Subject: Robot for changing droppers on the overhead line

Hello,

We are a small firm that fits out maintenance vehicles to order, mostly one vehicle per rail contractor. Today two fitters change droppers by hand from a raised platform. We want a dual-arm robot on the vehicle's lift to do it, with one arm at the messenger wire and one at the contact wire. We expect to sell 20 a year.

The wires hang one above the other, about 1.2 m apart. Across our customers' lines they measure 9 to 15 mm. Each dropper has a clamp at both ends with an M10 bolt and nut, 16 mm across flats, tightened to 25 N m. A weathered bolt can need twice that to come loose. The old dropper must come back to the platform.

Each arm should carry 15 kg on top of its tool, at 1.25 m from shoulder to tool flange. We will hang other tools on it later, so the flange must be ISO 9409-1-50-4-M6.

The lift has two heads, 2,270 mm apart, each with four M12 bolts on a 150 mm square. It takes a robot of 460 kg, with a fitter besides. The platform may be 3.3 m long and 1.6 m wide. A fitter (1,000 N) must be able to stand on it. The vehicle gives 230 V, 20 A, through an isolating transformer.

It works outdoors in rain, on a dead and earthed line: IP54. On a stop, or if power fails, nothing may drop or let go. The robot must then be able to free itself from the wires without the vehicle's power.

It should cost us no more than 90,000 euros to make. We have a machine and fabrication shop with an assembly hall, and regular suppliers for castings, forgings, mouldings, extrusions, rubber, gears, printed parts, heat treatment, coatings and electronics.

Regards

# The design

**What the line and the lift ask**

Three loads size the robot. A clamp bolt needs 25 N m to tighten and up to 50 N m to break loose. Each arm holds its tool, which I budget at just under 15 kg, plus 15 kg of payload. The frame bridges 2,270 mm between the lift heads with everything on it and a fitter as well.

**Two shoulders at different heights**

The messenger wire is about 1.2 m above the contact wire, so each pedestal is sized for its own wire. With the lift set for work, the upper wrist stands 1,884 mm above the frame's underside. On a 495 mm pedestal its shoulder is at 788 mm, which leaves 1,096 mm to bridge. On a 190 mm pedestal it would be 1,401 mm, more than the 1,300 mm of upper arm and forearm together. So the left arm gets the tall pedestal and the right arm the short one. The arms are otherwise alike and stand 1,220 mm apart, and the lower tool works turned over.

**Links and three sizes of joint**

Upper arm and forearm are 665 and 635 mm between axes. The wrist adds 133 mm, so the flange's axis reaches 1,433 mm. At that stretch, tool and payload alone ask (14.7 + 15) × 9.81 × 1.43 = 417 N m of the shoulder. With the links I estimate 613 N m there and 296 N m at the elbow.

One joint size throughout would be simplest to stock, but it loses. Motor, brake, reducer and output bearing of a large joint weigh 8.55 kg, those of a small one 1.27 kg. Three large wrist joints would add 3 × 7.28 × 9.81 × 1.3 = 279 N m at the shoulder. So there are three sizes of one design: large for axes 1 and 2, medium for the elbow, small for the wrist.

| | Large | Medium | Small |
|---|---|---|---|
| Motor, N m | 5 | 3.2 | 0.75 |
| Ratio | 160 | 120 | 120 |
| Motor × ratio × 0.75, N m | 600 | 288 | 67.5 |
| Reducer rated / peak, N m | 585 / 840 | 280 / 455 | 64 / 113 |
| Brake at the joint, N m | 1,280 | 600 | 156 |

The first wrist axis needs about 62 N m: the tool's centre of mass lies 0.24 m from the axis (14.7 × 9.81 × 0.24 = 35), the payload at the flange 0.16 m (15 × 9.81 × 0.16 = 23.5), and the last joint, about 3 kg, 0.13 m (4). That leaves almost nothing for a payload that sits farther out than the flange.

Strain wave reducers give these ratios in one stage round a hollow shaft. One circle of screws clamps output bearing, flexspline brim and motor housing onto a ledge in the casting. The spring-applied brakes hold about twice the stretched arm's load without power.

**Keeping the bolt's torque out of the wire**

If only the jaws held the tool, 52 N m at the socket would load the wire with 52 / 0.44 = 118 N up at one jaw and down at the other, and the nut could still spin. So a hardened fork, 16.4 mm between its prongs, slides along the wire onto the nut while the socket comes onto the head. The torque closes through the tool's own frame.

The socket motor gives 0.62 × 120 × 0.7 = 52 N m at low speed. One of 0.59 N m would stop at 49.6, just short of a weathered bolt's 50. The socket tilts 4.5 degrees on its barrelled square to find the head, and a rubber ring centres it.

**Two stations on each tool**

A single station would have to leave the wire, set down the old clamp, fetch the new one and find the place again. Two stations, 184 mm apart, do it in one visit: one takes the old clamp off and the other fits the new one. The 8 mm cross frame has a flared slot under each station, so that the tool can leave along a taut dropper.

The four feeds of a tool are small steppers with Tr5 × 1 screws, 100 N each. The screws lock themselves, so they need no brakes.

**Wires from 9 to 15 mm**

Each jaw cylinder pulls with 300 N, of which I expect about 175 N at the pads after friction. The pads are bronze with a 90 degree groove. Two moving jaws would centre any wire but need a second drive or a linkage. One jaw is therefore fixed, and a shim behind its pad brings the line's wire onto the stations' axis. It is changed only when the vehicle goes to another line.

**Frame, deck and cabinets**

Two welded 80 × 100 × 6 mm steel beams carry everything. With all the load at mid-span, (425 × 9.81 + 1,000) × 2.27 / 4 = 2,930 N m. Over two beams of about 53,000 mm³ each that is 28 MPa, and the sag is about 1.1 mm. The deck is 6 mm aluminium on outriggers. A perforated tray keeps dropped bolts off the cables.

Two supplies, each of 1,500 W at 48 V and 300 W at 24 V, stand in one steel cabinet, with controller, contactor and vision computer in the other.

**Making twenty a year**

The cost aim decides the housings. Dies would have to be paid off over 40 shoulder housings a year, and milling from solid would cut most of the metal away. The housings, upper arm and forearm bend are sand-cast in A356, with 2.5 mm of stock where the housings take their drives. The upper arm is 130 mm across with 4.5 mm walls and sees 613,000 / 53,800 = 11 MPa, so castability sets the wall.

The forearm's straight part is sawn 100 × 4 mm tube, bonded and cross-pinned between the cast bend and a turned ring. Motor housings, end shields and hubs are turned from 6061. Rotor shafts are 42CrMo4, hardened and ground where seals and bearings run. Caps are printed in PA12. Plates and cabinet sheets are laser-cut. Motors, reducers, bearings, brakes, encoders, linear guides and cameras are bought.

**Rain at the seams**

Eight seams in each arm are closed by radial screws and a dowel, with a stretched rubber band over them; at the tool flange it is a silicone light band. The band spans the 1 mm gap and laps 3 mm onto the next link. Foam lies under each cap.

**Cables, stopping and getting free**

Joint power and bus run through the hollow shafts from board to board. The tool's 22 and 16 mm hoses cannot: the wrist's cable tube has a 13 mm bore. They run outside in rubber saddles, with loops at the joints.

A stop drops 48 V and the tools' 24 V. The brakes close and the screws hold. A 48 V battery can then draw back sockets and holders, open the jaws and release one brake at a time. If a driver is dead, hand knobs and a hexagon key do the same for the tool.

**Assembly and service**

Frame and pedestals are welded and painted first, then deck, cabinets and rack go on. Each joint is built and run in alone. The arm is stacked from the base outward while the cable is threaded, and its seams are closed one by one. The tool follows, and its hoses are tied on last. Three screws free a cap and give access to the drive board.

**Check against the brief**

- Wires 1.2 m apart: met at 1,168 mm, the working position; other spacings to be tested.
- Wires 9 to 15 mm: met at the jaws, with a shim for each line. The wire guides' slots leave a 15 mm wire 0.5 mm of play in front and 0.6 mm below; slots 0.5 mm tighter would leave it none in front and only 0.1 mm below. That size is to be tested.
- Tightening to 25 N m: strong enough, 30 N m rated. How closely it stops at 25 N m isn't shown: no sensor measures the torque, so the motor's current must be calibrated at the socket.
- Breaking loose at 50 N m: not shown yet. The 52 N m peak is only 4% over, and the 0.7 is a guess, so the torque at the socket is to be measured, and the worst bolts are to be tested. If it falls short, the motor must be larger, and for bolts that need more than 54 N m the gearhead too, as this one bears no more.
- Old dropper back to the platform: to be tested with a real dropper; the nest bar holds one, so a fitter clears and loads it each time, within the arms' reach. His guarding is missed: his place needs a railing, still to be worked out, that keeps clear of the arms and of the contact wire, which runs 0.57 m above the deck. Its gate must open only with the key that switches off the arms' 48 V and the tools' 24 V, and he keeps that key while he is there.
- Reach 1.25 m: met, 1,433 mm.
- 15 kg at that reach: the shoulder is within its rating, by proportion 613 × 1.25 / 1.43 = 536 N m. The elbow is missed as a continuous load: 296 N m with the forearm level, 6% over rated but under the 455 N m peak. At full stretch the shoulder is 5% over rated too. With the wrist turned so that the tool points outward, both loads rise by about 20 N m. The wrist is at the limit of its rating with the payload's centre at the flange, and over it with the centre farther out. At work the tool carries only a dropper, but for later tools 120 mm must pass from forearm to upper arm: with 9 kg of wrist joints, 296 + 20 − 38.7 × 9.81 × 0.12 = 270 N m at the elbow. The elbow joint, which I take as 9 kg, then sits farther out, so the shoulder bears 536 + 20 + 9 × 9.81 × 0.12 = 567 N m at 1.25 m. Both are only 3 to 4% under their ratings on estimated weights, so they are to be measured, and the arms' paths checked anew for clearance. The buyer must say whether their loads sit beyond the flange, as the wrist then needs a larger joint. A medium one would put 270 + 3.4 × 9.81 × 0.515 = 287 N m on the elbow, over its rating again, so lengths, elbow and shoulder must then be worked out anew.
- ISO flange and lift bolts: met, with four M6 on a 50 mm circle round a 31.5 mm pilot, and at each end four 13.5 mm holes for M12 on a 150 mm square, 2,270 mm apart.
- 460 kg: not shown yet. By volumes and rough densities I estimate 425 kg with cables and hoses, but without the railing and any larger battery. These and any excess must stay within 35 kg; to be weighed.
- 3.3 × 1.6 m: met, 3.0 × 1.43 m.
- Fitter's 1,000 N: met by estimate, about 140 MPa in the catch tray against 240 MPa yield; to be tested.
- 230 V, 20 A: met in steady running, 3,600 / 230 = 15.7 A, or about 17 A with the supplies' own losses. In five-second peaks the supplies could draw (4,500 + 600) / (230 × 0.92) = 24 A, so the controller holds both arms together to 18 × 230 × 0.92 − 600 = about 3,200 W. That leaves 2 A in hand, as the 0.92 is a guess; the peaks are to be tested on the breaker.
- IP54: not shown. The tools' motors, jaw cylinders, cameras and sensors, the lamps, the pendant and the cabinet's stop button have no protection class yet. Each must be ordered to IP54 or covered; then the whole robot is to be tested.
- Hold on stop: met by the brakes, with 1,280 N m against 613 + 20 = 633 at the shoulder, 600 against 296 + 20 = 316 at the elbow and 156 against 62 at the wrist. Jaws and feeds rely on their self-locking screws; to be tested.
- Free itself without power: missed. The tools let go, but the arms' motors stay off, so the arms would have to be moved by hand with one brake open at a time, and the lower tool lifted off its wire. That must not be tried, as an arm sinks when its shoulder's brake opens. So the battery, whose size has to be worked out, must also run the arms' drives, to hold each joint and creep the tools off the wires, with the stop channel on only while the release key and the enabling switch are held. A joint with a dead drive must keep its brake shut while the arm's other five take the tool off. Both are to be tested. The model that follows doesn't yet have the railing with its gate, the shifted elbow, the larger wrist joint that the buyer may need, or this way off the wires; all of them hold up its release.
- 90,000 euros: not costed; suppliers' prices and the shop's hours must be added up before release. Sand castings, one joint design in three sizes, sawn tube and stepper feeds serve it.

Known weak spots: the plate that clamps each rear rotor bearing has only 0.04 mm of nip, and at worst tolerances the wave spring must take up 0.1 mm of play. Its 90 N or so can't hold the rotor against the wave generator's thrust, up to 420 N in a large joint, so a shim must go behind each bearing that doesn't stand proud. The seam dowels rely on the bands to stay in. The left tool can meet a clamp on the wire if its last axis turns too far, so the controller keeps it clear of the wires. The hoses' loops limit each wrist joint to half a turn either way. Edges of large plates and sheets are broken by hand before coating.

design.py (build123d, millimetres) builds the pieces and their assembly, and ends with product, the parts list, where each made piece names the folder of its shop programs. Part 1 of 5:

FILE: design.py
"""Dual-arm robot that changes droppers on a railway's overhead contact line."""

from collections import defaultdict, namedtuple
from functools import cache
from itertools import cycle
from math import cos, hypot, radians, sin, tan

from build123d import *


# ---------------------------------------------------------------- axes and links
SIDES = ("left", "right")
ARM_X = 610  # each arm from the middle of the deck
PEDESTAL_HEIGHTS = (495, 190)  # left, right
BASE_HEIGHT = 72  # foot of the arm to the face of the first joint
UPPER_ARM = 665  # shoulder to elbow
FOREARM = 635  # elbow to wrist
ELBOW_OFFSET = 88  # face of the elbow joint to the forearm's axis
FLANGE_OFFSET = 28  # face of the last joint to the tool flange
POSES = ((-98, -4.5, -42.5, -86, -169.75, 128.5), (-98, 6.5, 113, 105, -171.75, -75.5))  # J1 to J6; left, right
# Taught points: seconds, then J1 to J6 of the left and of the right arm, from the working pose.
# The tools step off the fixed jaws, draw clear of the wires along the taut dropper, the upper one down and the lower one up, and back off it; then the lower one sets the old clamp in its nest.
TAUGHT = ((0.1, (-0.36, -0.56, 0.9, 1.54, 0.28, -1.23), (0.36, 0.19, -0.19, -0.65, -0.35, 0.66)),
          (0.2, (-0.48, 0.28, -1.43, 0.47, 0.38, -1.65), (0.32, -0.38, -0.79, -1.74, -0.31, 0.58)),
          (0.3, (0.44, 5.32, -13.47, -9.74, -0.34, 1.61), (0.19, -2.25, -4.05, -6.63, -0.18, 0.34)),
          (0.4, (5.6, 8.9, -18, -4.8, 0, -3.6), (-7.7, -4.6, -1.6, 0.8, 7.6, -7.1)),
          (0.5, (17, 15.4, -24.7, -7, -1.8, -0.6), (-19.2, -4.7, -1.1, 4.2, 19, -10.4)),
          (1.3, (36, 26, -56, -22, -20, -8), (-16.65, 18.75, 9.44, 42.69, 16.4, -14.5)),
          (0.7, (33, 25, -62, -34, -26, -17), (-16.65, 28.57, 9.63, 52.7, 16.4, -14.5)),
          (0.3, (33, 24, -63, -35, -27, -18), (-16.65, 29.71, 9.54, 53.74, 16.4, -14.5)))
OFF_THE_WIRE = TAUGHT[2][1:]

# ---------------------------------------------------------------- fits and threads
SLIP = 0.12  # pilots and spigots of the arm, off the shaft
FINE_SLIP = 0.04  # small pilots
SEAT = 0.02  # bearing seats and ground rods, under size
JOURNAL = 0.01  # ground journals, k5
BOND = 0.1  # bonded seats
TIGHT = 0.04  # press fits
DOWEL_OVER = 0.012  # m6
LEAD = 0.5  # lead-in chamfer
EDGE = 0.3  # broken edge
SEAM = 1  # running gap between two links
LAND, LAP = 4, 3  # a greased band spans that gap and laps so far over a land on the next housing, which it grips as it does its own seat
PITCH = {2.5: 0.45, 3: 0.5, 4: 0.7, 5: 0.8, 6: 1, 8: 1.25, 10: 1.5, 12: 1.75}
TAP_DRILL = {2.5: 2.05, 3: 2.5, 4: 3.3, 5: 4.2, 6: 5, 8: 6.8, 10: 8.5, 12: 10.2}
CLEARANCE = {2.5: 2.9, 3: 3.4, 4: 4.5, 5: 5.5, 6: 6.6, 8: 9, 10: 11, 12: 13.5}
HEAD = {2.5: 4.5, 3: 5.5, 4: 7, 5: 8.5, 6: 10, 8: 13, 10: 16, 12: 18}  # ISO 4762
KEY = {2.5: 2, 3: 2.5, 4: 3, 5: 4, 6: 5, 8: 6, 10: 8, 12: 10}
SUNK_HEAD = 2.24  # ISO 10642, times the thread
SUNK_BELOW = 0.4  # a countersunk head under a round face
DRILL_POINT = 118

# ---------------------------------------------------------------- joints
# A joint's z runs from the housing's output face to its cap; the branch points along x.
CAP_SLANT = 30
CAP_WALL = 3
CAP_FLAT = 0.6  # of the housing's diameter
GASKET, GASKET_GAP = 3, 2  # foam, as cut and as squeezed
BAND_WALL, BAND_GRIP = 2, 1  # depth of a band's seat, and how far the band is stretched a side
CAST_STOCK = 2.5
BEARING_WIDTH, TUBE_BEARING_WIDTH = 7, 4  # 68 and 67 series
SPRING_GAP, SPRING_FREE, SPRING_T = 1, 1.4, 0.5  # wave spring before the front bearing, about 90 N
RETAINER, NIP = 1.5, 0.04  # the plate that clamps the rear bearing, and how far the bearing stands proud under it
SNAP_PLAY, SNAP_COLLAR = 0.1, 1.6  # of the snap ring in its groove, and the shaft left behind it
SEAL_WIDTH = 4
CORD = 1.5  # O-ring
BOARD = 1.6
ENCODER_RING, ENCODER_HUB, OUTPUT_RING, RIDE = 5, 2, 2, 0.5  # heights of the two magnetic rings, and the air above them
TRACKS, TRACK_GAP = (5.5, 4), 1.5  # widths of the output ring and the motor ring under the read head, and the gap between them
REDUCER_PILOT = 1.5  # the motor housing's spigot in the flexspline's brim
RING_SCREWS = 12  # through the reducer's outer ring
POST_ANGLES = (90, 210, 330)
PLUG_ANGLES = {"branch": 55, "tube": 122, "encoder": 162, "brake": 188, "motor": 270}  # on the drive board
PEGGED = {"Large": ("motor", "branch", "tube"), "Medium": ("motor", "branch"), "Small": ()}  # the plugs that are Molex Mega-Fit
PEG_D, PEG_OUT, PEG_SPAN = 3, 2.3, (16.04, 21.74)  # their pegs, on four and on six ways
SIGNAL_TURN = {"branch": -35, "tube": 22}  # from each 48 V plug to its signal plug
SIGNAL_D, SIGNAL_PLUG_H, BRAKE_PLUG_H = 2, 7.5, 8  # the screened lead for bus and stop; mated plugs
BEND = 3.05  # radius of a cable's bend, times its diameter

# A mouth takes a hub or spigot; under the band, a dowel (diameter, length, angle) clocks it and countersunk screws go into it radially.
Mouth = namedtuple("Mouth", "d bore band m screw screws dowel")


class JointSize:
    """A size of joint, with the heights at which its parts are stacked."""

    def __init__(self, **given):
        vars(self).update(given)
        self.hub_z = -SEAM - self.band - 1
        self.ring_z = self.spline_z + self.spline_h
        self.brim_z = self.ring_z + self.ring_h
        self.motor_z = self.brim_z + self.brim
        self.seat_z = self.motor_z + self.flange
        self.front_bearing_z = self.seat_z + SPRING_GAP
        self.stator_z = self.front_bearing_z + BEARING_WIDTH + 3
        self.rotor_z = self.stator_z + (self.stator_h - self.stack) / 2
        self.back_z = self.stator_z + self.stator_h + 3
        self.brake_z = self.back_z + self.shield
        self.snap_z = self.brake_z - RETAINER
        self.rear_bearing_z = self.snap_z - BEARING_WIDTH
        self.flats_z = self.brake_z + SNAP_PLAY + SNAP_COLLAR
        self.head_z = self.brake_z + self.low_post
        self.encoder_z = self.head_z - RIDE - ENCODER_RING
        self.shaft_end = self.head_z - 2 * RIDE - OUTPUT_RING
        self.head_bore = self.tube_bearing_d - 2
        self.output_ring_d = self.head_bore + 2 * TRACKS[0]
        self.motor_ring_d = self.output_ring_d + 2 * (TRACK_GAP + TRACKS[1])
        self.tube_bearing_z = self.head_z + 0.7
        self.board_z = self.head_z + 5
        self.post_z = self.board_z + BOARD + self.high_post
        self.motor_d = self.stator_d + 4 * self.post_m
        self.post_circle = self.stator_d + 2 * self.post_m
        self.board_d = self.post_circle + 3.5 * self.post_m
        self.seam_z = self.top - self.crown - 1.5 - self.d / 2 * tan(radians(CAP_SLANT))
        self.plug_r = 0.41 * self.post_circle
        self.way_r = (self.board_d + self.cable) / 2 + 1  # where cables rise past the board
        self.mouth = Mouth(self.d, self.hub_d, self.band, self.seam_m, self.seam_screw, self.seam_screws, self.seam_dowel)


# Rated and peak torque are the reducer's limits for mean and for repeated load; the motor's rated torque, times the ratio,
# The amps are drawn from 48 V at rated and at peak torque, at full speed.
# The wave generator thrusts either way, with 420, 285 and 115 N at peak torque. A snap ring is given by its groove, thickness and width.
# All that is inside the housings is sized from catalogues
LARGE = JointSize(
    name="Large", d=178, wall=5, top=224, crown=22, branch_z=106, blend=8,
    band=18, hub_d=158, seam_m=6, seam_screw=16, seam_screws=16, seam_dowel=(6, 16, 22.5),
    reducer=40, ratio=160, flex_d=102, spline_z=-5, spline_h=17, spline_d=135, out_circle=122, out_m=8, out_screw=35, out_screws=8,
    ring_d=170, ring_h=30, race_d=140, brim=4, ring_circle=158, ring_m=6, ring_screw=55, ring_dowel=5, flange=8, ledge=20, ledge_d=144,
    stator_d=115, stator_h=54, stack=40, rotor_d=73, rotor_bore=56, journal=45, bearing_d=58, bearing="6809", shaft_bore=36,
    track=42, seal_d=52, nose=40, nose_seal_d=47, shield=12, brake_d=100, brake_h=26, brake_circle=90, brake_screw=35,
    tube_d=32, tube_wall=3, tube_seat=30, tube_bearing_d=37, tube_bearing="6706", waves=6, snap_ring=(43.8, 1.5, 2.3),
    post_m=4, low_post=35, high_post=25, cap_screw=25, cable=10, core=2.8, lead=3, plug_h=26,
    motor_torque=5, rated=585, peak=840, watts=1100, amps=(26, 37), brake_torque=8,
    grams=dict(stator=1850, rotor=500, brake=1100, flexspline=380, spline=790, wave=750, outer=1660, inner=1520))
MEDIUM = JointSize(
    name="Medium", d=158, wall=5, top=188, crown=21, branch_z=95, blend=7,
    band=16, hub_d=138, seam_m=5, seam_screw=16, seam_screws=16, seam_dowel=(6, 16, 22.5),
    reducer=32, ratio=120, flex_d=82, spline_z=-5, spline_h=14, spline_d=110, out_circle=100, out_m=6, out_screw=30, out_screws=8,
    ring_d=142, ring_h=24, race_d=116, brim=3.5, ring_circle=132, ring_m=5, ring_screw=45, ring_dowel=4, flange=6.5, ledge=17, ledge_d=120,
    stator_d=85, stator_h=50, stack=36, rotor_d=53, rotor_bore=42, journal=35, bearing_d=47, bearing="6807", shaft_bore=27,
    track=32, seal_d=42, nose=30, nose_seal_d=37, shield=10, brake_d=80, brake_h=19, brake_circle=70, brake_screw=30,
    tube_d=22, tube_wall=2.5, tube_seat=20, tube_bearing_d=27, tube_bearing="6704", waves=5, snap_ring=(33.9, 1.5, 2.3),
    post_m=4, low_post=25, high_post=15, cap_screw=25, cable=10, core=2.8, lead=2.5, plug_h=26,
    motor_torque=3.2, rated=280, peak=455, watts=800, amps=(19, 31), brake_torque=5,
    grams=dict(stator=930, rotor=220, brake=600, flexspline=245, spline=440, wave=390, outer=970, inner=890))
SMALL = JointSize(
    name="Small", d=102, wall=4.5, top=132, crown=15, branch_z=60, blend=5,
    band=13, hub_d=88, seam_m=4, seam_screw=12, seam_screws=6, seam_dowel=(5, 12, 15),
    reducer=20, ratio=120, flex_d=51, spline_z=-4, spline_h=9.5, spline_d=70, out_circle=62, out_m=4, out_screw=25, out_screws=6,
    ring_d=90, ring_h=16, race_d=74, brim=3, ring_circle=84, ring_m=3, ring_screw=30, ring_dowel=3, flange=5, ledge=12, ledge_d=76,
    stator_d=60, stator_h=26, stack=18, rotor_d=37, rotor_bore=29, journal=25, bearing_d=37, bearing="6805", shaft_bore=18,
    track=24, seal_d=32, nose=22, nose_seal_d=28, shield=8, brake_d=56, brake_h=14, brake_circle=49, brake_screw=20,
    tube_d=16, tube_wall=1.5, tube_seat=15, tube_bearing_d=21, tube_bearing="6702", waves=4, snap_ring=(24.3, 1.2, 1.5),
    post_m=3, low_post=20, high_post=15, cap_screw=14, cable=5, core=1.9, lead=1.5, plug_h=17.6,
    motor_torque=0.75, rated=64, peak=113, watts=240, amps=(6, 11), brake_torque=1.3,
    grams=dict(stator=210, rotor=50, brake=200, flexspline=95, spline=135, wave=85, outer=255, inner=240))
JOINT_SIZES = (LARGE, LARGE, MEDIUM, SMALL, SMALL, SMALL)
SPEEDS = (80, 80, 120, 120, 150, 150)

LARGE_MOUTH, MEDIUM_MOUTH, SMALL_MOUTH = LARGE.mouth, MEDIUM.mouth, SMALL.mouth
ARM_MOUTH = Mouth(138, 118, 16, 5, 16, 16, (6, 16, 22.5))

# The branch of each housing: its end from the joint's axis, its root diameter, and its mouth.
Branch = namedtuple("Branch", "joint end root mouth")
BASE_BRANCH = Branch(LARGE, 139, 156, LARGE_MOUTH)
SHOULDER_BRANCH = Branch(LARGE, 103, 156, None)
ELBOW_BRANCH = Branch(MEDIUM, 128, 124, ARM_MOUTH)
WRIST_BRANCH = Branch(SMALL, 72, 88, SMALL_MOUTH)

FOOT_D, FOOT_H, FOOT_CIRCLE, FOOT_BOLTS, FOOT_M = 222, 20, 200, 6, 10
FOOT_BORE, FOOT_DOWEL = 146, 8
FOOT_SLOT = (FOOT_DOWEL + 2, FOOT_DOWEL + FINE_SLIP)  # for the second ISO 2338 dowel: long and wide
GLAND_M, GLAND_H, GLAND_Z, GLAND_ANGLE = 16, 22, 36, 30
DOWEL = 6
ARM_D, ARM_WALL = 130, 4.5
ARM_FLANGE_D, ARM_FLANGE_H, ARM_CIRCLE, ARM_SCREWS, ARM_M = 184, 12, 164, 18, 5
ARM_SUNK = 2  # countersunk heads in the flange
ARM_PILOT_D, ARM_PILOT_H = 134, 4
ARM_LENGTH = UPPER_ARM - SHOULDER_BRANCH.end - ELBOW_BRANCH.end
FOREARM_D, FOREARM_WALL = 100, 4
FOREARM_SPIGOT, FOREARM_LAP, LAP_DOWEL = FOREARM_D - 2 * FOREARM_WALL - 0.3, 30, 4  # laps bonded in the tube's raw bore, each clocked by a cross dowel
BEND_END = 112  # elbow axis to the start of the forearm tube
BEND_WALL = 5
# Sections of the forearm's bend, by their inner and outer point (x, z).
BEND_ROWS = (((79, -17), (-79, -17)), ((79, -25), (-78, -38)), ((80, -31), (-66, -76)), ((82, -35), (-37, -113)),
             ((86, -37), (12, -134)), ((96, -38), (66, -138)), ((BEND_END, -38), (BEND_END, -138)))
END_RING_COLLAR = SEAM + LAND
FOREARM_TUBE = FOREARM - BEND_END - WRIST_BRANCH.end - END_RING_COLLAR
TOOL_CIRCLE, TOOL_M, TOOL_PILOT = 50, 6, 31.5  # ISO 9409-1-50-4-M6

# ---------------------------------------------------------------- tool
# From the middle of the tool flange: x along the wire, -y forward, z toward the wire.
WIRE_D, WIRE_Y, WIRE_Z = 14, -148, 36
BOLT_Z = WIRE_Z - 22  # the dropper clamp's bolt
CLAMP_LENGTH, CLAMP_CHEEK, CLAMP_BACK, CLAMP_HEEL, CLAMP_LIP, CLAMP_GAPE = 38, 8, 9.5, 33, 4.5, 4.5  # from the wire's axis; the gape is of an open clamp
HEXAGON, BOLT_HEAD, BOLT_LENGTH, NUT_H = 16, 6.4, 30, 8.4  # ISO 4017 and ISO 4032, M10
ADAPTER_W, ADAPTER_DEPTH, ADAPTER_TOP, ADAPTER_WALL, ADAPTER_BACK, ADAPTER_PILOT = 104, 40, 52, 8, 12, 4
ADAPTER_SLOT = (DOWEL + 2, DOWEL + FINE_SLIP)  # for the ISO 9409-1 flange's dowel: long and wide
PLATE_Z, PLATE = -62, 8  # top and thickness of the cross frame
PLATE_HALF, PLATE_FRONT, NECK_W, NECK_Y, NECK_DOWEL = 290, -204, 72, -27, 5
NECK_SLOT = (NECK_DOWEL + 2, NECK_DOWEL + FINE_SLIP)  # for the second ISO 2338 dowel: long and wide
SLOT, SLOT_END, SLOT_FLARE = (-6.5, 14), WIRE_Y + 32, 12  # for a taut dropper, which leans back 15 degrees from the upper tool: its inner and outer side from the station
GRIPPER_X, GRIPPER_W, GRIPPER_FRONT, GRIPPER_REAR, GRIPPER_TOP = 220, 76, -173, -80, 52
GRIPPER_WALL, GRIPPER_FLOOR = 12, 8
ROD_D, ROD_LENGTH, ROD_X, ROD_Z, ROD_PLAY = 10, 90, 22, -24, 0.08
JAW_W, JAW_LENGTH, JAW_TRAVEL = 68, 26, (-7.5, 16.5)
PAD_W, PAD_H, PAD_T, PAD_GROOVE, PAD_LAND = 60, 32, 8, 5.9, 0.6
# The shim behind each fixed pad sets the wire's axis on the stations. It is changed with the line: 0.7 thicker for each mm less of wire, from 0.3 at 15 to 4.5 at 9.
PAD_SHIM = 1
PAD_BACK = GRIPPER_FRONT + GRIPPER_WALL + PAD_SHIM
FLARE = 30  # of the wire guides, and of the pads' bevel, which carries it on
CYLINDER_D, CYLINDER_LENGTH, CYLINDER_Z, CYLINDER_FLANGE = 64, 102, -32, 6
ROD_COLLAR = (24, 30)  # ends the stroke inside the cylinder
BUSH_D, BUSH_LENGTH = 12, 25
STATION_X = 92  # one station takes the old dropper off, the other fits the new
# The guides are screwed on from below. The socket's, MGW15C, bears 199 N m about its rail and the holder's, CGL15CA, 140 N m across it:
# at least 3 and 2.3 times what a breakaway and the actuator's push ask together. Rail and carriage: length, width, height; then the carriage's skirt.
Guide = namedtuple("Guide", "rail screws carriage skirt holes thread")
FEED_GUIDE = Guide((82, 42, 9.5), ((-11.5, 11.5), (-20, 20)), (54.8, 60, 16), 3.4, (45, 20), 4.2)
HOLDER_GUIDE = Guide((170, 15, 16.2), ((0,), (-60, 0, 60)), (58.2, 34, 24), 4.1, (26, 26), 6)
STROKE = 25
FEED, HOLDER_FEED = (1 - STROKE, 1), (-STROKE, 0)  # the socket comes forward on the head, the holder outward along the wire on the nut
BRACKET_W, BRACKET_FOOT, BRACKET_H, BRACKET_WALL, BRACKET_SOLE = 60, 40, 88.5, 8, 6.5  # cut from angle, whose foot is faced
GEARHEAD_D, GEARHEAD, RUNNER_MOTOR, SOCKET_D, SOCKET_LENGTH = 60, 42, 48, 24, 32
SOCKET_Z, SOCKET_FLOAT = BRACKET_WALL + 1, 4.5  # from the gearhead's face; degrees that it tilts, 2 mm at its mouth
RUNNER_FACE = WIRE_Y + CLAMP_CHEEK + FEED[1] + SOCKET_LENGTH + SOCKET_Z
RUNNER_Y = RUNNER_FACE + 16  # its carriage
HOLDER_FACE, HOLDER_T, HOLDER_H, HOLDER_TIP, NUT_SLOT, NUT_ROOM = WIRE_Y - CLAMP_BACK, 12, 32, 5.5, 16.4, 9
HOLDER_X, HOLDER_LENGTH, HOLDER_WALL, HOLDER_FOOT, HOLDER_PIN = -36.5, 39, 8, 7, 5  # its bracket and carriage, from the station
HOLDER_LEAD = 2  # the bevel that leads its tip on to the clamp
HOLDER_Y = HOLDER_FACE - HOLDER_T - HOLDER_WALL / 2
LINK_H, LINK_T = 16, 6
PUSH_Z, PUSH_Y = -23.5, -128  # axes of the small linear actuators; y of those that move the holders
STEPPER, STEPPER_LENGTH, STEPPER_HOLES, STEPPER_PILOT = 28, 33, 23, 22  # NEMA 11
LEAD_SCREW, KNOB, KNOB_GAP = 5, 6, 1  # Tr 5 x 1; the hand knob on its rear end
NUT_D, NUT_LENGTH, NUT_FLANGE, NUT_HOLES = 8, 6, (20, 12, 4), 14  # the flange: across, across its flats, thick
STAND_W, STAND_T, STAND_H, STAND_Y, STAND_X = 35, 8, 54, -20, STEPPER_LENGTH + KNOB + 2 * KNOB_GAP  # the last two: the actuators' faces
HOME_D, HOME_PROUD, FEED_HOME, HOLDER_HOME = 5, 2.6, (66.5, -40), (13.5, HOLDER_Y + 12.5)  # switches under the steel bodies of the drawn-back carriages, whose end caps are plastic
GUIDE_X, GUIDE_W, GUIDE_END, GUIDE_ARM, GUIDE_TOP = 158, 15, -272, 14, 74
GUIDE_PLAY = (1, 4.5, 1.1)  # of the seated wire: in front, behind, below; one of 15 mm has 0.5 less
GUARDS = ((-84, 72, 60, 26, 90), (-232, 96, 50, 30, 270))  # y, width, height above the frame, window, angle of the first post
GUARD_T = 4
CAMERA, SENSOR, DRIVER_BOX = (29, 29, 32), (34, 30, 26), (26, 80, 52)
CLAMP_CAMERA_X = 131
TOOL_BOX, TOOL_BOX_AT, TAB = (80, 60, 40), (228, -50), 6  # junction box and camera switch, each under a tab that stands so far round it
PLUGS = {8: (10, 28), 12: (15, 40)}  # screwed plugs M8 x 1 and M12 x 1: across and long
PLUG_THREAD, PORT_PITCH = 6, (19, 17)
LEAD_D, LEAD_HOLE, CLIP_T, CLIP_Y = 4, 10, 1.2, -83
LEAD_LANES = [-45.5 - 4.5 * k for k in range(7)]  # the leads cross under the frame, far behind the droppers' slots
LEAD_Z = PLATE_Z - PLATE - BEND * LEAD_D

# ---------------------------------------------------------------- platform
BEAM_W, BEAM_H, BEAM_WALL, BEAM_R, BEAM_Y, BEAM_LENGTH = 80, 100, 6, 9, 150, 3000
FRONT_OUTRIGGER, FRONT_OUTRIGGER_X, REAR_OUTRIGGER, REAR_OUTRIGGER_X = 660, (260, 770), 210, 100  # under the deck
TIE_X = (-1460, 0, 1460)
LIFT_X, LIFT_BOLTS = 1135, 150  # plates that are bolted to the vehicle's lift
MOUNT, MOUNT_T = 250, 15
DECK_R, DECK_Y, DECK_T = 930, -400, 6
DECK_FRONT = -900
DECK_TOP = BEAM_H + DECK_T
PEDESTAL_D, PEDESTAL_WALL, PEDESTAL_FLANGE, PEDESTAL_BOLTS = 170, 5, 15, 8
GRATE, GRATE_AT, GRATE_T, GRATE_HOLE, GRATE_PITCH = 300, (-20, -365), 5, 12, 22  # thick enough for a fitter's step, here and in the catch tray
CATCH_R, CATCH_AT, CATCH_FRONT, CATCH_GAP = 430, (-20, -203), -120, 5  # the perforated tray behind the rack, and its gap to the cabinets
STEP_X, STEP_LENGTH, STEP_HOLE = -1190, 520, 150
SHEET, SHEET_R = 1.5, 1.5
SUPPLY_AT, SUPPLY_SIZE = (-316, 285), (386, 260, 262)
CONTROL_AT, CONTROL_SIZE = (332, 296), (336, 260, 150)
LID_RIM, HOOD_FRONT, LID_SCREW, LID_PLAY = 24, 240, (95, 17), (0.3, 1)  # the screws: from the middle and from the top
LID_SEAL, LID_SEAL_GAP, LID_SEAL_W = 8, 5.4, 12  # foam, as cut and as squeezed
CABLE_Z, VENT, VENT_FACE, VENT_Z, BREATHER_AT = 60, 92, 116, 175, (0, 85)
RACK_AT, RACK_LENGTH, RACK_W, RACK_H, RACK_LEG = (-38, -152), 944, 50, 20, 88
RACK_PIN_X, RACK_LEG_X = 414, (300, 455)
NEST_SIZE, NEST_DEPTH, NEST_PLAY, NEST_LEAD, NEST_RELIEF = (230, 35, 45), 8, 0.4, 1.5, 6
NEST_CORD, NEST_SQUEEZE = (5, 36), 0.6  # a rubber cord in each pocket's front wall presses the clamp on the rear one
ROPE_CLIP, ROPE_CLIP_Y, ROPE_CLIP_Z, ROPE_THROAT = (28, 4, 10), -40, 30, 3.7  # its foot, its eye from the nest's middle, its height on the bar
MAGAZINE_AT, MAGAZINE_SIZE = (-18, -243), (138, 66, 24)
LAMP_AT, LAMP, LAMP_DEPTH, LAMP_RISE, LAMP_BOSS, LAMP_TILT, LAMP_TURN = (835, -323), 108, 50, 80, 19, 20, 18
JUNCTION_AT = (640, -275)
BATTERY_AT = (-225, 450)  # in a case of its own, in the shade behind the supply cabinet
PENDANT_AT, PENDANT = (-316, 585), (220, 140, 45)
WIRE_LENGTH, DROPPER_D, HOSES = BEAM_LENGTH, 4.5, (22, 16)
HOSE_M, FITTING_H, FITTING_THREAD = 20, 34, 10  # the fittings in which the hoses end
SADDLE_T, SADDLE_WEB, SADDLE_GRIP = 8, 4, 0.5  # a rubber saddle under each tie
HOSE_LANES = (SADDLE_WEB + HOSES[0] / 2, 2 * SADDLE_WEB + HOSES[0] + HOSES[1] / 2)  # from the link's skin
TIES = {"left": (200, 420), "right": (310, 420)}  # along the forearm
ARM_TIES = {"left": (350, 490), "right": (350,)}  # along the upper arm
TIE_W, TIE_T = 4.8, 1.2


# ================================================================ helpers
Holes = namedtuple("Holes", "places d depth through tap thread recess sink ream fine", defaults=(False, 0, 0, None, 0, False, 0))


def tapped(places, m, thread, through=False):
    """Tapped holes; a blind one is drilled three pitches deeper than its thread."""
    return Holes(list(places), TAP_DRILL[m], thread if through else thread + 3 * PITCH[m], through, m, thread)


def blind(places, m, depth, fine=0):
    """Tapped holes of a bought part; a fine thread gives its pitch."""
    return Holes(list(places), m, depth, True, m, depth, fine=fine)


def passing(places, m, depth, counterbore=0, sink=0):
    """Clearance holes, plain, counterbored or countersunk."""
    return Holes(list(places), CLEARANCE[m], depth, True, recess=(HEAD[m] + 1, counterbore) if counterbore else None, sink=sink)


def drilled(places, d, depth, through=True):
    return Holes(list(places), d, depth, through)


def reamed(places, d, depth, through=True):
    return Holes(list(places), d, depth, through, ream=True)


def drill(*patterns):
    """Cuts patterns of holes into the part being built; each hole goes down its place's z."""
    for h in patterns:
        r = h.d / 2
        side = [(r, 0), (r, -h.depth)]
        if h.tap:
            side = [(h.tap / 2, 0), (h.tap / 2, -h.thread)] + ([] if h.through else [(r, -h.thread), (r, -h.depth)])
        if h.recess:
            side[:1] = [(h.recess[0] / 2, 0), (h.recess[0] / 2, -h.recess[1]), (r, -h.recess[1])]
        if h.sink:
            side[:1] = [(h.sink / 2, 0), (r, r - h.sink / 2)]
        tip = -h.depth - (0 if h.through else r / tan(radians(DRILL_POINT / 2)))
        with Locations(*h.places):
            add(spun([(0, LEAD), (side[0][0] + LEAD * bool(h.sink), LEAD), *side[1:], (0, tip)]), mode=Mode.SUBTRACT)


def chamfered(points):
    """An outline whose corners (u, v, size) are broken."""
    out = []
    for before, here, after in zip(points[-1:] + points[:-1], points, points[1:] + points[:1]):
        if len(here) == 2:
            out.append(here)
            continue
        for other in (before, after):
            share = here[2] / hypot(other[0] - here[0], other[1] - here[1])
            out.append((here[0] + (other[0] - here[0]) * share, here[1] + (other[1] - here[1]) * share))
    return out


def half_section(points):
    """The face (radius, z) that a round part is revolved from."""
    return Face(Wire.make_polygon([(r, 0, z) for r, z in chamfered(list(points))]))


def spun(points):
    return Solid.revolve(half_section(points), 360, Axis.Z)


def outline(points, plane=Plane.XY):
    """A sketch of straight lines, whose corners (u, v, radius) are rounded."""
    with BuildSketch(plane) as sketch:
        Polygon(*[p[:2] for p in points], align=None)
        for u, v, r in (p for p in points if len(p) == 3):
            fillet(sketch.vertices().sort_by_distance((u, v, 0))[0], r)
    return sketch.sketch


def mirrored(points):
    """The right half of an outline, completed about u = 0."""
    return [*points, *[(-p[0], *p[1:]) for p in reversed(points)]]


def ring(d, bore, z, height, edge=0):
    corner = (edge,) if edge else ()
    return [(bore / 2, z, *corner), (d / 2, z, *corner), (d / 2, z + height, *corner), (bore / 2, z + height, *corner)]


def turned(section, *patterns):
    with BuildPart() as part:
        revolve(half_section(section), Axis.Z)
        drill(*patterns)
    return part.part


def polar(r, angle, z=0):
    return (r * cos(radians(angle)), r * sin(radians(angle)), z)


UP, DOWN = Rot(0, 0, 0), Rot(180, 0, 0)
FRONT, REAR, RIGHT, LEFT = Rot(90, 0, 0), Rot(-90, 0, 0), Rot(0, 90, 0), Rot(0, -90, 0)
ON_FLOOR = (Align.CENTER, Align.CENTER, Align.MIN)


def circle_of(d, count, z, facing=UP, start=0):
    return [Pos(polar(d / 2, start + 360 * k / count, z)) * facing for k in range(count)]


def spokes(d, count, z):
    """Places round a cylinder, facing outward."""
    return [Rot(0, 0, 360 * (k + 0.5) / count) * Pos(d / 2, 0, z) * RIGHT for k in range(count)]


def grid(xs, ys, zs, facing=UP):
    return [Pos(x, y, z) * facing for x in xs for y in ys for z in zs]


def both(value, about=0):
    return (about - value, about + value)


def sunk(places, depth):
    return [place * Pos(0, 0, -depth) for place in places]


def threads(*patterns):
    """The tapped holes of a bought part."""
    return [{"male": False, "d": h.tap, "pitch": h.fine or PITCH[h.tap], "from": list(p.position), "to": list((p * Pos(0, 0, -h.thread)).position)}
            for h in patterns if h.tap for p in h.places]


# ================================================================ standard parts
@cache
def make_screw(standard, m, length):
    """ISO 4762 cap, ISO 7380 button or ISO 10642 countersunk screw."""
    r = m / 2
    head = {"ISO4762": [(r, 0), (HEAD[m] / 2, 0), (HEAD[m] / 2, m, m / 10), (0, m)],
            "ISO7380": [(r, 0), (0.95 * m, 0), (0.95 * m, 0.1 * m), (0.75 * m, 0.36 * m), (0.4 * m, 0.55 * m), (0, 0.55 * m)],
            "ISO10642": [(r, r - SUNK_HEAD * r), (SUNK_HEAD * r, 0), (0, 0)]}[standard]
    with BuildPart() as screw:
        revolve(half_section([(0, -length), (r, -length, m / 10), *head]), Axis.Z)
        with BuildSketch(Plane.XY.offset(head[-1][1])):
            RegularPolygon(KEY[m] / 2 if standard == "ISO4762" else 0.31 * m, 6, major_radius=False)
        extrude(amount=-0.4 * m, mode=Mode.SUBTRACT)
    return screw.part


def make_set_screw(m, length):
    """ISO 4026."""
    with BuildPart() as screw:
        revolve(half_section([(0, -length), (m / 2, -length, m / 8), (m / 2, 0), (0, 0)]), Axis.Z)
        with BuildSketch():
            RegularPolygon(m / 4, 6, major_radius=False)
        extrude(amount=-0.6 * m, mode=Mode.SUBTRACT)
    return screw.part


@cache
def make_dowel(d, length):
    return turned([(0, 0), (d / 2, 0, d / 10), (d / 2, length, d / 10), (0, length)])


@cache
def make_pull_dowel(d, length):
    """DIN 7979, with a thread in its outer end to draw it out by. The seam's band lies over it."""
    r = (d + DOWEL_OVER) / 2
    return turned([(0, 0), (r, 0, d / 10), (r, length, EDGE), (d / 2 - 1, length), (d / 2 - 1, length - d), (0, length - d)])


def standoff_hole(m, length):
    return Holes([Pos(0, 0, length)], m, min(length - 1, 3 * m), True, m, min(length - 1, 3 * m))


@cache
def make_standoff(m, length, stud):
    """Hexagon standoff, tapped at the top, with a stud below."""
    with BuildPart() as standoff:
        with BuildSketch():
            RegularPolygon(HEAD[m] / 2, 6, major_radius=False)
        extrude(amount=length)
        revolve(half_section([(0, -stud), (m / 2, -stud, m / 10), (m / 2, 0), (0, 0)]), Axis.Z)
        drill(standoff_hole(m, length))
    return standoff.part


def make_gland():
    """M16 cable gland, which seals and grips cables of 4 to 10 mm; its thread points down."""
    with BuildPart() as gland:
        revolve(half_section([(5, -8), (GLAND_M / 2, -8, LEAD), (GLAND_M / 2, 0), (9, 0), (9, GLAND_H, 3), (5, GLAND_H)]), Axis.Z)
        for z, height in ((0, 4), (9, 8)):
            with BuildSketch(Plane.XY.offset(z)):
                RegularPolygon(10, 6, major_radius=False)
                Circle(6, mode=Mode.SUBTRACT)
            extrude(amount=height)
    return gland.part


def make_hose_fitting(hose):
    """Its claws grip the hose's corrugations, and a seal lies round it; its thread points down."""
    r = hose / 2
    with BuildPart() as fitting:
        revolve(half_section([(7.5, -FITTING_THREAD), (HOSE_M / 2, -FITTING_THREAD, LEAD), (HOSE_M / 2, 0), (r + 3.5, 0), (r + 3.5, FITTING_H, 1.5), (r, FITTING_H), (r, 8), (7.5, 8)]), Axis.Z)
        with BuildSketch():
            RegularPolygon(r + 4, 6, major_radius=False)
            Circle(r + 1, mode=Mode.SUBTRACT)
        extrude(amount=7)
    return fitting.part


def make_plug(m):
    """Keyed, sealed and moulded on its lead; its thread points down."""
    r, length = PLUGS[m][0] / 2, PLUGS[m][1]
    return turned([(0, -PLUG_THREAD), (m / 2, -PLUG_THREAD, LEAD), (m / 2, 0), (r, 0), (r, 0.3 * length, LEAD), (r - 1, 0.3 * length), (r - 1, 0.7 * length), (3, length), (0, length)])


def sockets(m, where):
    return blind(where, m, PLUG_THREAD + 1, 1)


def entries(m, where):
    """For glands and hose fittings."""
    return blind(where, m, FITTING_THREAD + 1, 1.5)


# ================================================================ arm: mouths, housings, links
def dowel_place(mouth, d, z):
    return Rot(0, 0, mouth.dowel[2]) * Pos(d / 2, 0, z - mouth.band / 2) * RIGHT


def mouth_holes(mouth):
    """For the screws and the dowel. In a mouth's own frame its end is z = 0, and its body lies below."""
    seat = mouth.d - 2 * BAND_WALL
    wall = (seat - mouth.bore) / 2 + 0.5
    return [passing(spokes(seat, mouth.screws, -mouth.band / 2), mouth.m, wall, sink=SUNK_HEAD * mouth.m + 2 * SUNK_BELOW),
            reamed([dowel_place(mouth, seat, 0)], mouth.dowel[0], wall)]


def mouth_seats(mouth):
    """The bore and the band's seat, which are machined out of a cast mouth."""
    r, seat, depth = mouth.bore / 2, mouth.d / 2 - BAND_WALL, mouth.band + 1
    return ([(0, -depth), (r, -depth), (r, -LEAD), (r + LEAD, 0), (0, 0)],
            [(seat, -mouth.band), (seat + 6, -mouth.band), (seat + 6, 0), (seat, 0)])


def mouth_section(mouth):
    """A turned mouth, from the band's shoulder over the end to the floor of the bore."""
    seat = mouth.d / 2 - BAND_WALL
    return [(seat, -mouth.band), (seat, 0, LEAD), (mouth.bore / 2, 0, LEAD), (mouth.bore / 2, -mouth.band - 1)]


def spigot_holes(mouth, z, wall=0):
    """The radial threads and the dowel hole of a hub or spigot whose mouth ends at z; with a wall they go through."""
    places, pin = spokes(mouth.bore - SLIP, mouth.screws, z - mouth.band / 2), [dowel_place(mouth, mouth.bore - SLIP, z)]
    outside = (mouth.d - mouth.bore) / 2 - BAND_WALL - SUNK_BELOW
    if wall:
        return [tapped(places, mouth.m, wall + 0.5, True), reamed(pin, mouth.dowel[0], wall + 0.5)]
    return [tapped(places, mouth.m, round(mouth.screw - outside + 2 * PITCH[mouth.m])), reamed(pin, mouth.dowel[0], round(mouth.dowel[1] - outside + 1.5), False)]


def moved(patterns, place):
    return [holes._replace(places=[place * p for p in holes.places]) for holes in patterns]


def make_band(mouth):
    """It seals by its own stretch, on its seat and on the next land, whatever length it is cut to."""
    return turned(ring(mouth.d, mouth.d - 2 * (BAND_WALL + BAND_GRIP), -mouth.band, mouth.band + SEAM + LAP))


def branch_frame(branch):
    return Pos(branch.end, 0, branch.joint.branch_z) * RIGHT


def seam_plane(j, lift=0):
    return Plane((0, 0, j.seam_z), x_dir=(0, 1, 0), z_dir=(-sin(radians(CAP_SLANT)), 0, cos(radians(CAP_SLANT)))).offset(lift)


def branch_outside(branch):
    """Half section of a branch, from its end back to the joint's axis."""
    if branch.mouth:
        r, collar = branch.mouth.d / 2, -branch.mouth.band - 1
        return [(0, 0), (r, 0), (r, collar), (branch.root / 2, -branch.end), (0, -branch.end)]
    r = ARM_FLANGE_D / 2
    return [(0, 0), (r, 0), (r, -7), (r - 6, -7.5, 2), (branch.root / 2, -branch.end), (0, -branch.end)]


def branch_inside(branch, past):
    """Half section of the core in a branch; it leaves a floor and machining stock in the mouth."""
    wall = branch.joint.wall
    bore, depth, d = (branch.mouth.bore, branch.mouth.band + 1, branch.mouth.d) if branch.mouth else (ARM_PILOT_D, 13, ARM_FLANGE_D - 14)
    throat = bore / 2 - 4
    return [(0, past), (throat, past), (throat, -depth - 2), (d / 2 - wall - 2, -depth - 2 - (d - bore) / 3, 2), (branch.root / 2 - wall, -branch.end), (0, -branch.end)]


def housing_outside(branch):
    """Barrel and branch, blended; the slant for the cap is cut later."""
    j = branch.joint
    with BuildPart() as body:
        with Locations(Rot(0, 0, 180)):
            Cylinder(j.d / 2, j.top, align=ON_FLOOR)
        add(branch_frame(branch) * spun(branch_outside(branch)))
        fillet([e for e in body.edges() if e.geom_type not in (GeomType.LINE, GeomType.CIRCLE)], j.blend)
    return body.part


def housing_room(branch, past=1):
    """What the core leaves hollow: the barrel with the reducer's ledge, and the branch above that ledge."""
    j = branch.joint
    r, ledge, top = j.ring_d / 2 - CAST_STOCK, j.ledge_d / 2, j.seat_z + j.ledge
    inside = j.d / 2 - j.wall
    with BuildPart() as room:
        add(branch_frame(branch) * spun(branch_inside(branch, past)))
        add(spun([(0, 0), (j.d / 2, 0), (j.d / 2, top, 2), (0, top)]).rotate(Axis.Z, 180), mode=Mode.SUBTRACT)
        if branch in (BASE_BRANCH, ELBOW_BRANCH):
            fillet([e for e in room.edges() if e.geom_type not in (GeomType.LINE, GeomType.CIRCLE)], 2.5)
        add(spun([(0, -past), (r, -past), (r, j.seat_z - CAST_STOCK, 1.5), (ledge, j.seat_z - CAST_STOCK), (ledge, top - 2), (inside, top + 3, 2),
                  (inside, j.top - j.crown + past), (0, j.top - j.crown + past)]).rotate(Axis.Z, 180))
    return room.part


def ring_dowel_place(j, z):
    """One dowel clocks the motor housing and the reducer to the casting's ledge."""
    return circle_of(j.ring_circle, 1, z, DOWN, 180 / RING_SCREWS)


def ring_dowel_top(j):
    return j.brim_z + 1 + 4 * j.ring_dowel


def ledge_holes(j):
    grip = j.seat_z - j.ring_z
    return [tapped(ring_places(j, j.seat_z), j.ring_m, j.ring_screw - grip + 1.5 * PITCH[j.ring_m]),
            reamed(ring_dowel_place(j, j.seat_z), j.ring_dowel, ring_dowel_top(j) - j.seat_z + 1, False)]


def branch_holes(branch):
    holes = mouth_holes(branch.mouth) if branch.mouth else [tapped(circle_of(ARM_CIRCLE, ARM_SCREWS, 0, start=10), ARM_M, 11)]
    return moved(holes, branch_frame(branch))


def branch_seats(branch):
    r = ARM_PILOT_D / 2
    return mouth_seats(branch.mouth) if branch.mouth else ([(0, -ARM_PILOT_H - 1), (r, -ARM_PILOT_H - 1), (r, -LEAD), (r + LEAD, 0), (0, 0)],)


@cache
def housing(branch):
    j = branch.joint
    r, land = j.ring_d / 2, j.d / 2 - BAND_WALL
    with BuildPart() as part:
        add(housing_outside(branch))
        split(bisect_by=seam_plane(j), keep=Keep.BOTTOM)
        add(housing_room(branch), mode=Mode.SUBTRACT)
        revolve(half_section([(0, 0), (r + LEAD, 0), (r, LEAD), (r, j.seat_z), (0, j.seat_z)]), Axis.Z, mode=Mode.SUBTRACT)
        revolve(half_section([(land - EDGE, 0), (j.d, 0), (j.d, LAND), (land, LAND), (land, EDGE)]), Axis.Z, mode=Mode.SUBTRACT)
        for seat in branch_seats(branch):
            add(branch_frame(branch) * spun(seat), mode=Mode.SUBTRACT)
        drill(*ledge_holes(j), *branch_holes(branch))
    return part.part


def make_base_housing():
    return housing(BASE_BRANCH)


def make_shoulder_housing():
    return housing(SHOULDER_BRANCH)


def make_elbow_housing():
    return housing(ELBOW_BRANCH)


def make_wrist_housing():
    return housing(WRIST_BRANCH)


def cap_seat_z(j):
    """Where the heads of the cap's screws bear."""
    return j.post_z + j.cap_screw - 1.75 * j.post_m


def cap_section(j, wall):
    """A cylinder, an elliptical shoulder and a flat crown."""
    r, flat, low = j.d / 2 - wall, CAP_FLAT * j.d / 2, j.top - j.crown
    with BuildSketch(Plane.XZ) as section:
        with BuildLine():
            EllipticalCenterArc((flat, low), r - flat, j.crown - wall, arc_size=90)
            Polyline((flat, j.top - wall), (0, j.top - wall), (0, 0), (r, 0), (r, low))
        make_face()
    return section.sketch


def make_cap(j):
    lip = j.d / 2 - j.wall - 0.6
    posts = post_places(j, j.post_z)
    with BuildPart() as rim:
        revolve(half_section(ring(2 * lip, 2 * lip - 3, 0, j.top - j.crown + 3)), Axis.Z)
        split(bisect_by=seam_plane(j, -3), keep=Keep.TOP)
        split(bisect_by=seam_plane(j, GASKET_GAP + 3), keep=Keep.BOTTOM)
    with BuildPart() as room:
        revolve(cap_section(j, CAP_WALL), Axis.Z)
        split(bisect_by=seam_plane(j, GASKET_GAP + 3), keep=Keep.TOP)
        Cylinder(lip - 1.5, j.top - j.crown + 4, align=ON_FLOOR)
    with BuildPart() as cap:
        revolve(cap_section(j, 0), Axis.Z)
        revolve(half_section([(0, j.top - 1), (0.26 * j.d, j.top - 1), (0.26 * j.d + 1.5, j.top), (0, j.top)]), Axis.Z, mode=Mode.SUBTRACT)
        split(bisect_by=seam_plane(j, GASKET_GAP), keep=Keep.TOP)
        add(room.part, mode=Mode.SUBTRACT)
        add(rim.part)
        with Locations(*posts):
            Cylinder(j.post_m + 2, j.top - j.post_z - CAP_WALL + 0.4, align=ON_FLOOR)
        drill(Holes(sunk(posts, j.post_z - j.top), CLEARANCE[j.post_m], j.top - j.post_z, True, recess=(2 * j.post_m + 0.6, j.top - cap_seat_z(j))))
    return cap.part


def make_gasket(j):
    """Lies on the housing's slanted rim; its long axis is y."""
    stretch = 1 / cos(radians(CAP_SLANT))
    with BuildPart() as gasket:
        with BuildSketch():
            Ellipse(j.d / 2 - 0.5, (j.d / 2 - 0.5) * stretch - 1)
            Ellipse(j.d / 2 - j.wall, (j.d / 2 - j.wall) * stretch + 0.5, mode=Mode.SUBTRACT)
        extrude(amount=GASKET)
    return gasket.part


def base_section():
    top = BASE_HEIGHT - SEAM
    mouth = [(r, z + top, *rest) for r, z, *rest in mouth_section(LARGE_MOUTH)]
    return [(FOOT_BORE / 2, 0, 1), (FOOT_D / 2, 0, 1), (FOOT_D / 2, FOOT_H, 2), (LARGE.d / 2, FOOT_H, 1), (LARGE.d / 2, mouth[0][1]), *mouth, (FOOT_BORE / 2, mouth[-1][1], 1)]


def gland_place():
    return Rot(0, 0, GLAND_ANGLE) * Pos(LARGE.d / 2, 0, GLAND_Z) * RIGHT


def foot_dowels(z, facing=UP):
    return circle_of(FOOT_CIRCLE, 2, z, facing, 90)


def base_holes():
    return [passing(circle_of(FOOT_CIRCLE, FOOT_BOLTS, FOOT_H), FOOT_M, FOOT_H), reamed(foot_dowels(FOOT_H)[:1], FOOT_DOWEL, FOOT_H),
            *moved(mouth_holes(LARGE_MOUTH), Pos(0, 0, BASE_HEIGHT - SEAM)),
            Holes([gland_place()], GLAND_M - 1.5, 18, True, GLAND_M, 18)]


def foot_slot():
    """The first dowel places the base. The second only clocks it, between the flanks of a slot that points at the first."""
    with BuildSketch(Plane(foot_dowels(0)[1].position)) as slot:
        SlotOverall(*FOOT_SLOT, rotation=90)
    return slot.sketch


def make_arm_base():
    with BuildPart() as base:
        revolve(half_section(base_section()), Axis.Z)
        extrude(foot_slot(), FOOT_H, dir=(0, 0, 1), mode=Mode.SUBTRACT)
        drill(*base_holes())
    return base.part

def upper_arm_ends(stock):
    """Half section, from the pilot under the flange, whose face is z = 0, to the spigot in the elbow housing. Stock is left with draft."""
    foot, end, r, shoulder = -ARM_PILOT_H - stock, ARM_LENGTH + ARM_MOUTH.band + 1 + stock, ARM_D / 2, ARM_LENGTH - SEAM
    land = ARM_MOUTH.d / 2 - BAND_WALL
    pilot, spigot, draft = (ARM_PILOT_D - SLIP) / 2 + stock, (ARM_MOUTH.bore - SLIP) / 2 + stock, 0.8 * stock
    edge = () if stock else (LEAD,)
    return [(r - ARM_WALL - 1, foot - draft), (pilot, foot, *edge), (pilot, -stock - 1.6 * draft), (ARM_FLANGE_D / 2, -stock), (ARM_FLANGE_D / 2, ARM_FLANGE_H), (r, ARM_FLANGE_H + 4),
            (r, ARM_LENGTH - 40), (land, ARM_LENGTH - 6), (land, shoulder + stock), (spigot, shoulder + stock + draft, *([2] if stock else [])), (spigot, end, *edge), (ARM_MOUTH.bore / 2 - 10, end + draft)]


def upper_arm_outside(stock=0):
    section = upper_arm_ends(stock)
    with BuildPart() as body:
        revolve(half_section([(0, section[0][1]), *section, (0, section[-1][1])]), Axis.Z)
        fillet([e for e in body.edges().filter_by(GeomType.CIRCLE) if abs(e.arc_center.Z - ARM_FLANGE_H - 4) < 0.01], 7)
    return body.part


def upper_arm_room(past=1):
    end, r, throat = ARM_LENGTH + ARM_MOUTH.band + 1, ARM_D / 2 - ARM_WALL, ARM_MOUTH.bore / 2 - 9
    return spun([(0, -ARM_PILOT_H - past), (r, -ARM_PILOT_H - past), (r, ARM_LENGTH - 28), (throat, ARM_LENGTH - 2), (throat, end + past), (0, end + past)])


def upper_arm_holes():
    return [passing(circle_of(ARM_CIRCLE, ARM_SCREWS, ARM_FLANGE_H + 2.5, start=10), ARM_M, ARM_FLANGE_H + 2.5, sink=SUNK_HEAD * ARM_M + 2 * ARM_SUNK),
            *moved(spigot_holes(ARM_MOUTH, 0, 9), Pos(0, 0, ARM_LENGTH) * DOWN)]


def make_upper_arm():
    with BuildPart() as arm:
        add(upper_arm_outside())
        add(upper_arm_room(), mode=Mode.SUBTRACT)
        drill(*upper_arm_holes())
    return arm.part


def bend_loft(wall):
    """The forearm's bend, or with a wall the room in it."""
    sections = []
    for (x0, z0), (x1, z1) in BEND_ROWS:
        across = Vector(x0 - x1, 0, z0 - z1)
        plane = Plane(((x0 + x1) / 2, 0, (z0 + z1) / 2), x_dir=across, z_dir=(across.Z, 0, -across.X))
        sections.append(Wire.make_circle(across.length / 2 - wall, plane))
    return Solid.make_loft(sections)


def bend_end():
    return Pos(BEND_END, 0, -ELBOW_OFFSET) * RIGHT


def bend_outside(stock=0):
    """In the elbow joint's frame; the forearm leaves along x."""
    spigot = FOREARM_SPIGOT / 2
    with BuildPart() as body:
        add(bend_loft(0))
        revolve(half_section([(0, BEND_ROWS[0][0][1]), (MEDIUM.d / 2, BEND_ROWS[0][0][1]), (MEDIUM.d / 2, stock - SEAM), (0, stock - SEAM)]), Axis.Z)
        r = FOREARM_D / 2 if stock else spigot
        add(bend_end() * Rot(0, 0, 180) * spun([(0, 0), (r, 0), (r, FOREARM_LAP + stock, *(() if stock else (1,))), (0, FOREARM_LAP + stock)]))
    return body.part


def bend_room(past=1):
    throat, bore = MEDIUM.hub_d / 2 - 4, FOREARM_D / 2 - FOREARM_WALL - BEND_WALL
    with BuildPart() as room:
        add(bend_loft(BEND_WALL))
        revolve(half_section([(throat, -10), (MEDIUM.d, -10), (MEDIUM.d, -23.5), (throat + 10, -23.5), (throat, -22)]), Axis.Z, mode=Mode.SUBTRACT)
        revolve(half_section([(0, -20), (throat, -20), (throat, past), (0, past)]), Axis.Z)
        add(bend_end() * spun([(bore, 1), (bore, -5), (bore + 6, -11), (bore + 6, 1)]), mode=Mode.SUBTRACT)
        add(bend_end() * spun([(0, -2), (bore, -2), (bore, FOREARM_LAP + past), (0, FOREARM_LAP + past)]))
    return room.part


def lap_places(d, *zs):
    return grid([0], [d / 2], zs, REAR)


LAP_DOWEL_Z = both(FOREARM_TUBE / 2 - FOREARM_LAP / 2, FOREARM_TUBE / 2)  # along the forearm tube


def bend_holes():
    return [*moved(mouth_holes(MEDIUM_MOUTH), Pos(0, 0, -SEAM)), *moved([reamed(lap_places(FOREARM_SPIGOT, LAP_DOWEL_Z[0]), LAP_DOWEL, BEND_WALL + 0.5)], bend_end())]


def make_forearm_bend():
    with BuildPart() as bend:
        add(bend_outside())
        add(bend_room(), mode=Mode.SUBTRACT)
        for seat in mouth_seats(MEDIUM_MOUTH):
            add(Pos(0, 0, -SEAM) * spun(seat), mode=Mode.SUBTRACT)
        drill(*bend_holes())
    return bend.part


def forearm_tube_holes():
    return [reamed(lap_places(FOREARM_D, *LAP_DOWEL_Z), LAP_DOWEL, FOREARM_WALL)]


def make_forearm_tube():
    return turned(ring(FOREARM_D, FOREARM_D - 2 * FOREARM_WALL, 0, FOREARM_TUBE), *forearm_tube_holes())


def tie_loop(link_d, grow):
    """Round a link and the saddle on it, which stands along y."""
    big, small, apart = link_d / 2 + grow, HOSES[1] / 2 + SADDLE_WEB + grow, link_d / 2 + HOSE_LANES[1]
    v = (big - small) / apart
    u = (1 - v * v) ** 0.5
    with BuildSketch(Plane.YZ) as loop:
        Circle(big)
        with Locations((apart, 0)):
            Circle(small)
        Polygon((big * v, -big * u), (apart + small * v, -small * u), (apart + small * v, small * u), (big * v, big * u), align=None)
    return loop.sketch


def make_cable_tie(link_d, head_angle):
    with BuildPart() as tie:
        extrude(tie_loop(link_d, TIE_T), TIE_W / 2, both=True)
        with Locations(Rot(head_angle, 0, 0) * Pos(0, link_d / 2 + 2.5, 0)):
            Box(TIE_W + 3, 5, 8)
        extrude(tie_loop(link_d, 0), TIE_W, both=True, mode=Mode.SUBTRACT)
    return tie.part


def saddle_shape():
    """The link's skin is at the origin. Each hose goes in by a slit from the side, and the tie's pull shuts the slits and squeezes both eyes."""
    (inner, outer), (wide, narrow) = HOSE_LANES, (hose / 2 + SADDLE_WEB for hose in HOSES)
    with BuildSketch() as shape:
        Polygon(*mirrored([(wide, -SADDLE_WEB), (wide, inner), (narrow, outer)]), align=None)
        with Locations((0, outer)):
            Circle(narrow)
        with Locations((0, -ARM_D / 2)):
            Circle(ARM_D / 2, mode=Mode.SUBTRACT)
        for lane, hose, side in zip(HOSE_LANES, HOSES, (-1, 1)):
            with Locations((0, lane)):
                Circle((hose - SADDLE_GRIP) / 2, mode=Mode.SUBTRACT)
            with Locations((side * wide, lane)):
                Rectangle(2 * wide, 2, mode=Mode.SUBTRACT)
    return shape.sketch


def make_hose_saddle():
    with BuildPart() as saddle:
        extrude(saddle_shape(), SADDLE_T, dir=(0, 0, 1))
    return saddle.part


def end_ring_section():
    """In the frame of the wrist housing's mouth; the collar is the land for its band."""
    spigot, land, seat, depth = (SMALL.hub_d - SLIP) / 2, SMALL.d / 2 - BAND_WALL, FOREARM_SPIGOT / 2, SMALL.band + 1
    top = END_RING_COLLAR + FOREARM_LAP
    return [(spigot - 8, -depth, 1), (spigot, -depth, LEAD), (spigot, SEAM), (land, SEAM, EDGE), (land, END_RING_COLLAR), (seat, END_RING_COLLAR),
            (seat, top, 1), (seat - 4, top, LEAD), (seat - 4, 8), (spigot - 8, 2)]


def end_ring_holes():
    return [*spigot_holes(SMALL_MOUTH, 0, 8), reamed(lap_places(FOREARM_SPIGOT, END_RING_COLLAR + FOREARM_LAP / 2), LAP_DOWEL, 4.5)]


def make_forearm_end_ring():
    return turned(end_ring_section(), *end_ring_holes())


def tool_flange_section():
    """In the last joint's frame."""
    mouth = [(r, z - SEAM, *rest) for r, z, *rest in mouth_section(SMALL_MOUTH)[1:]]
    r, face = SMALL.d / 2 - BAND_WALL, -FLANGE_OFFSET
    return [(TOOL_PILOT / 2, face, LEAD), (r, face, 2), *mouth, (TOOL_PILOT / 2, mouth[-1][1], LEAD)]


def tool_flange_holes():
    thick = FLANGE_OFFSET + SMALL.hub_z
    return [tapped(circle_of(TOOL_CIRCLE, 4, -FLANGE_OFFSET, DOWN, 45), TOOL_M, thick, True), reamed(circle_of(TOOL_CIRCLE, 1, -FLANGE_OFFSET, DOWN, 270), DOWEL, thick),
            *moved(mouth_holes(SMALL_MOUTH), Pos(0, 0, -SEAM))]


def make_tool_flange():
    return turned(tool_flange_section(), *tool_flange_holes())


# ================================================================ arm: inside a joint
def nose_seal_z(j):
    return j.spline_z - SEAL_WIDTH - 0.5


def hub_section(j):
    """It holds the cable tube, and the seal that keeps the reducer's grease out of the hollow shaft."""
    r, pilot, seal, seat, way = (j.hub_d - SLIP) / 2, (j.spline_d + SLIP) / 2, j.nose_seal_d / 2, (j.tube_seat + FINE_SLIP) / 2, j.tube_d / 2 - j.tube_wall
    return [(way, j.hub_z, LEAD), (r, j.hub_z, LEAD), (r, -SEAM, LEAD), (pilot, -SEAM, LEAD), (pilot, j.spline_z), (seal, j.spline_z, LEAD), (seal, nose_seal_z(j)),
            (seat, nose_seal_z(j), EDGE), (seat, j.hub_z + 1.5), (way, j.hub_z + 1.5)]


def hub_holes(j):
    return [passing(out_places(j, j.hub_z), j.out_m, j.spline_z - j.hub_z, j.out_m + 0.5), *spigot_holes(j.mouth, -SEAM)]


def make_output_hub(j):
    return turned(hub_section(j), *hub_holes(j))


def cable_tube_section(j):
    """Turned at both ends: for the hub, and for the output encoder's ring and the bearing beside it."""
    r, seat, bore, low, front = j.tube_d / 2, (j.tube_seat - SEAT) / 2, j.tube_d / 2 - j.tube_wall, j.hub_z + 1.5, nose_seal_z(j) + 1
    return [(bore, low), (seat, low, EDGE), (seat, front), (r, front), (r, j.shaft_end + RIDE), (seat, j.shaft_end + RIDE), (seat, j.board_z, EDGE), (bore, j.board_z, EDGE)]


def make_cable_tube(j):
    return turned(cable_tube_section(j))


def groove_size(j):
    """Middle diameter, width and depth of the O-ring's groove."""
    return j.ring_circle - 2 * j.ring_m - 3, 2, 0.8 * CORD


def brim_bore(j):
    return j.race_d - 2


def motor_housing_section(j):
    """Its spigot centres the rotor's bearings, and so the wave generator, in the reducer."""
    flange, r, seal, seat, bore = (j.ring_d - SLIP) / 2, j.motor_d / 2, j.seal_d / 2, (j.bearing_d + SEAT) / 2, (j.stator_d + BOND) / 2
    web, spigot, front = j.front_bearing_z + BEARING_WIDTH, (brim_bore(j) - FINE_SLIP) / 2, j.motor_z - REDUCER_PILOT
    return [(seal, front, LEAD), (spigot, front, EDGE), (spigot, j.motor_z), (flange, j.motor_z, LEAD), (flange, j.seat_z, LEAD), (r, j.seat_z), (r, j.back_z, LEAD), (bore, j.back_z, LEAD),
            (bore, j.rotor_z), (bore - 2, j.rotor_z), (bore - 2, web), (seat, web, LEAD), (seat, j.seat_z), (seal, j.seat_z)]


def post_places(j, z):
    return [Pos(polar(j.post_circle / 2, angle, z)) for angle in POST_ANGLES]


def ring_places(j, z):
    return circle_of(j.ring_circle, RING_SCREWS, z, DOWN)


def lead_z(j):
    return j.rotor_z + j.stack + j.lead / 2 + 0.75
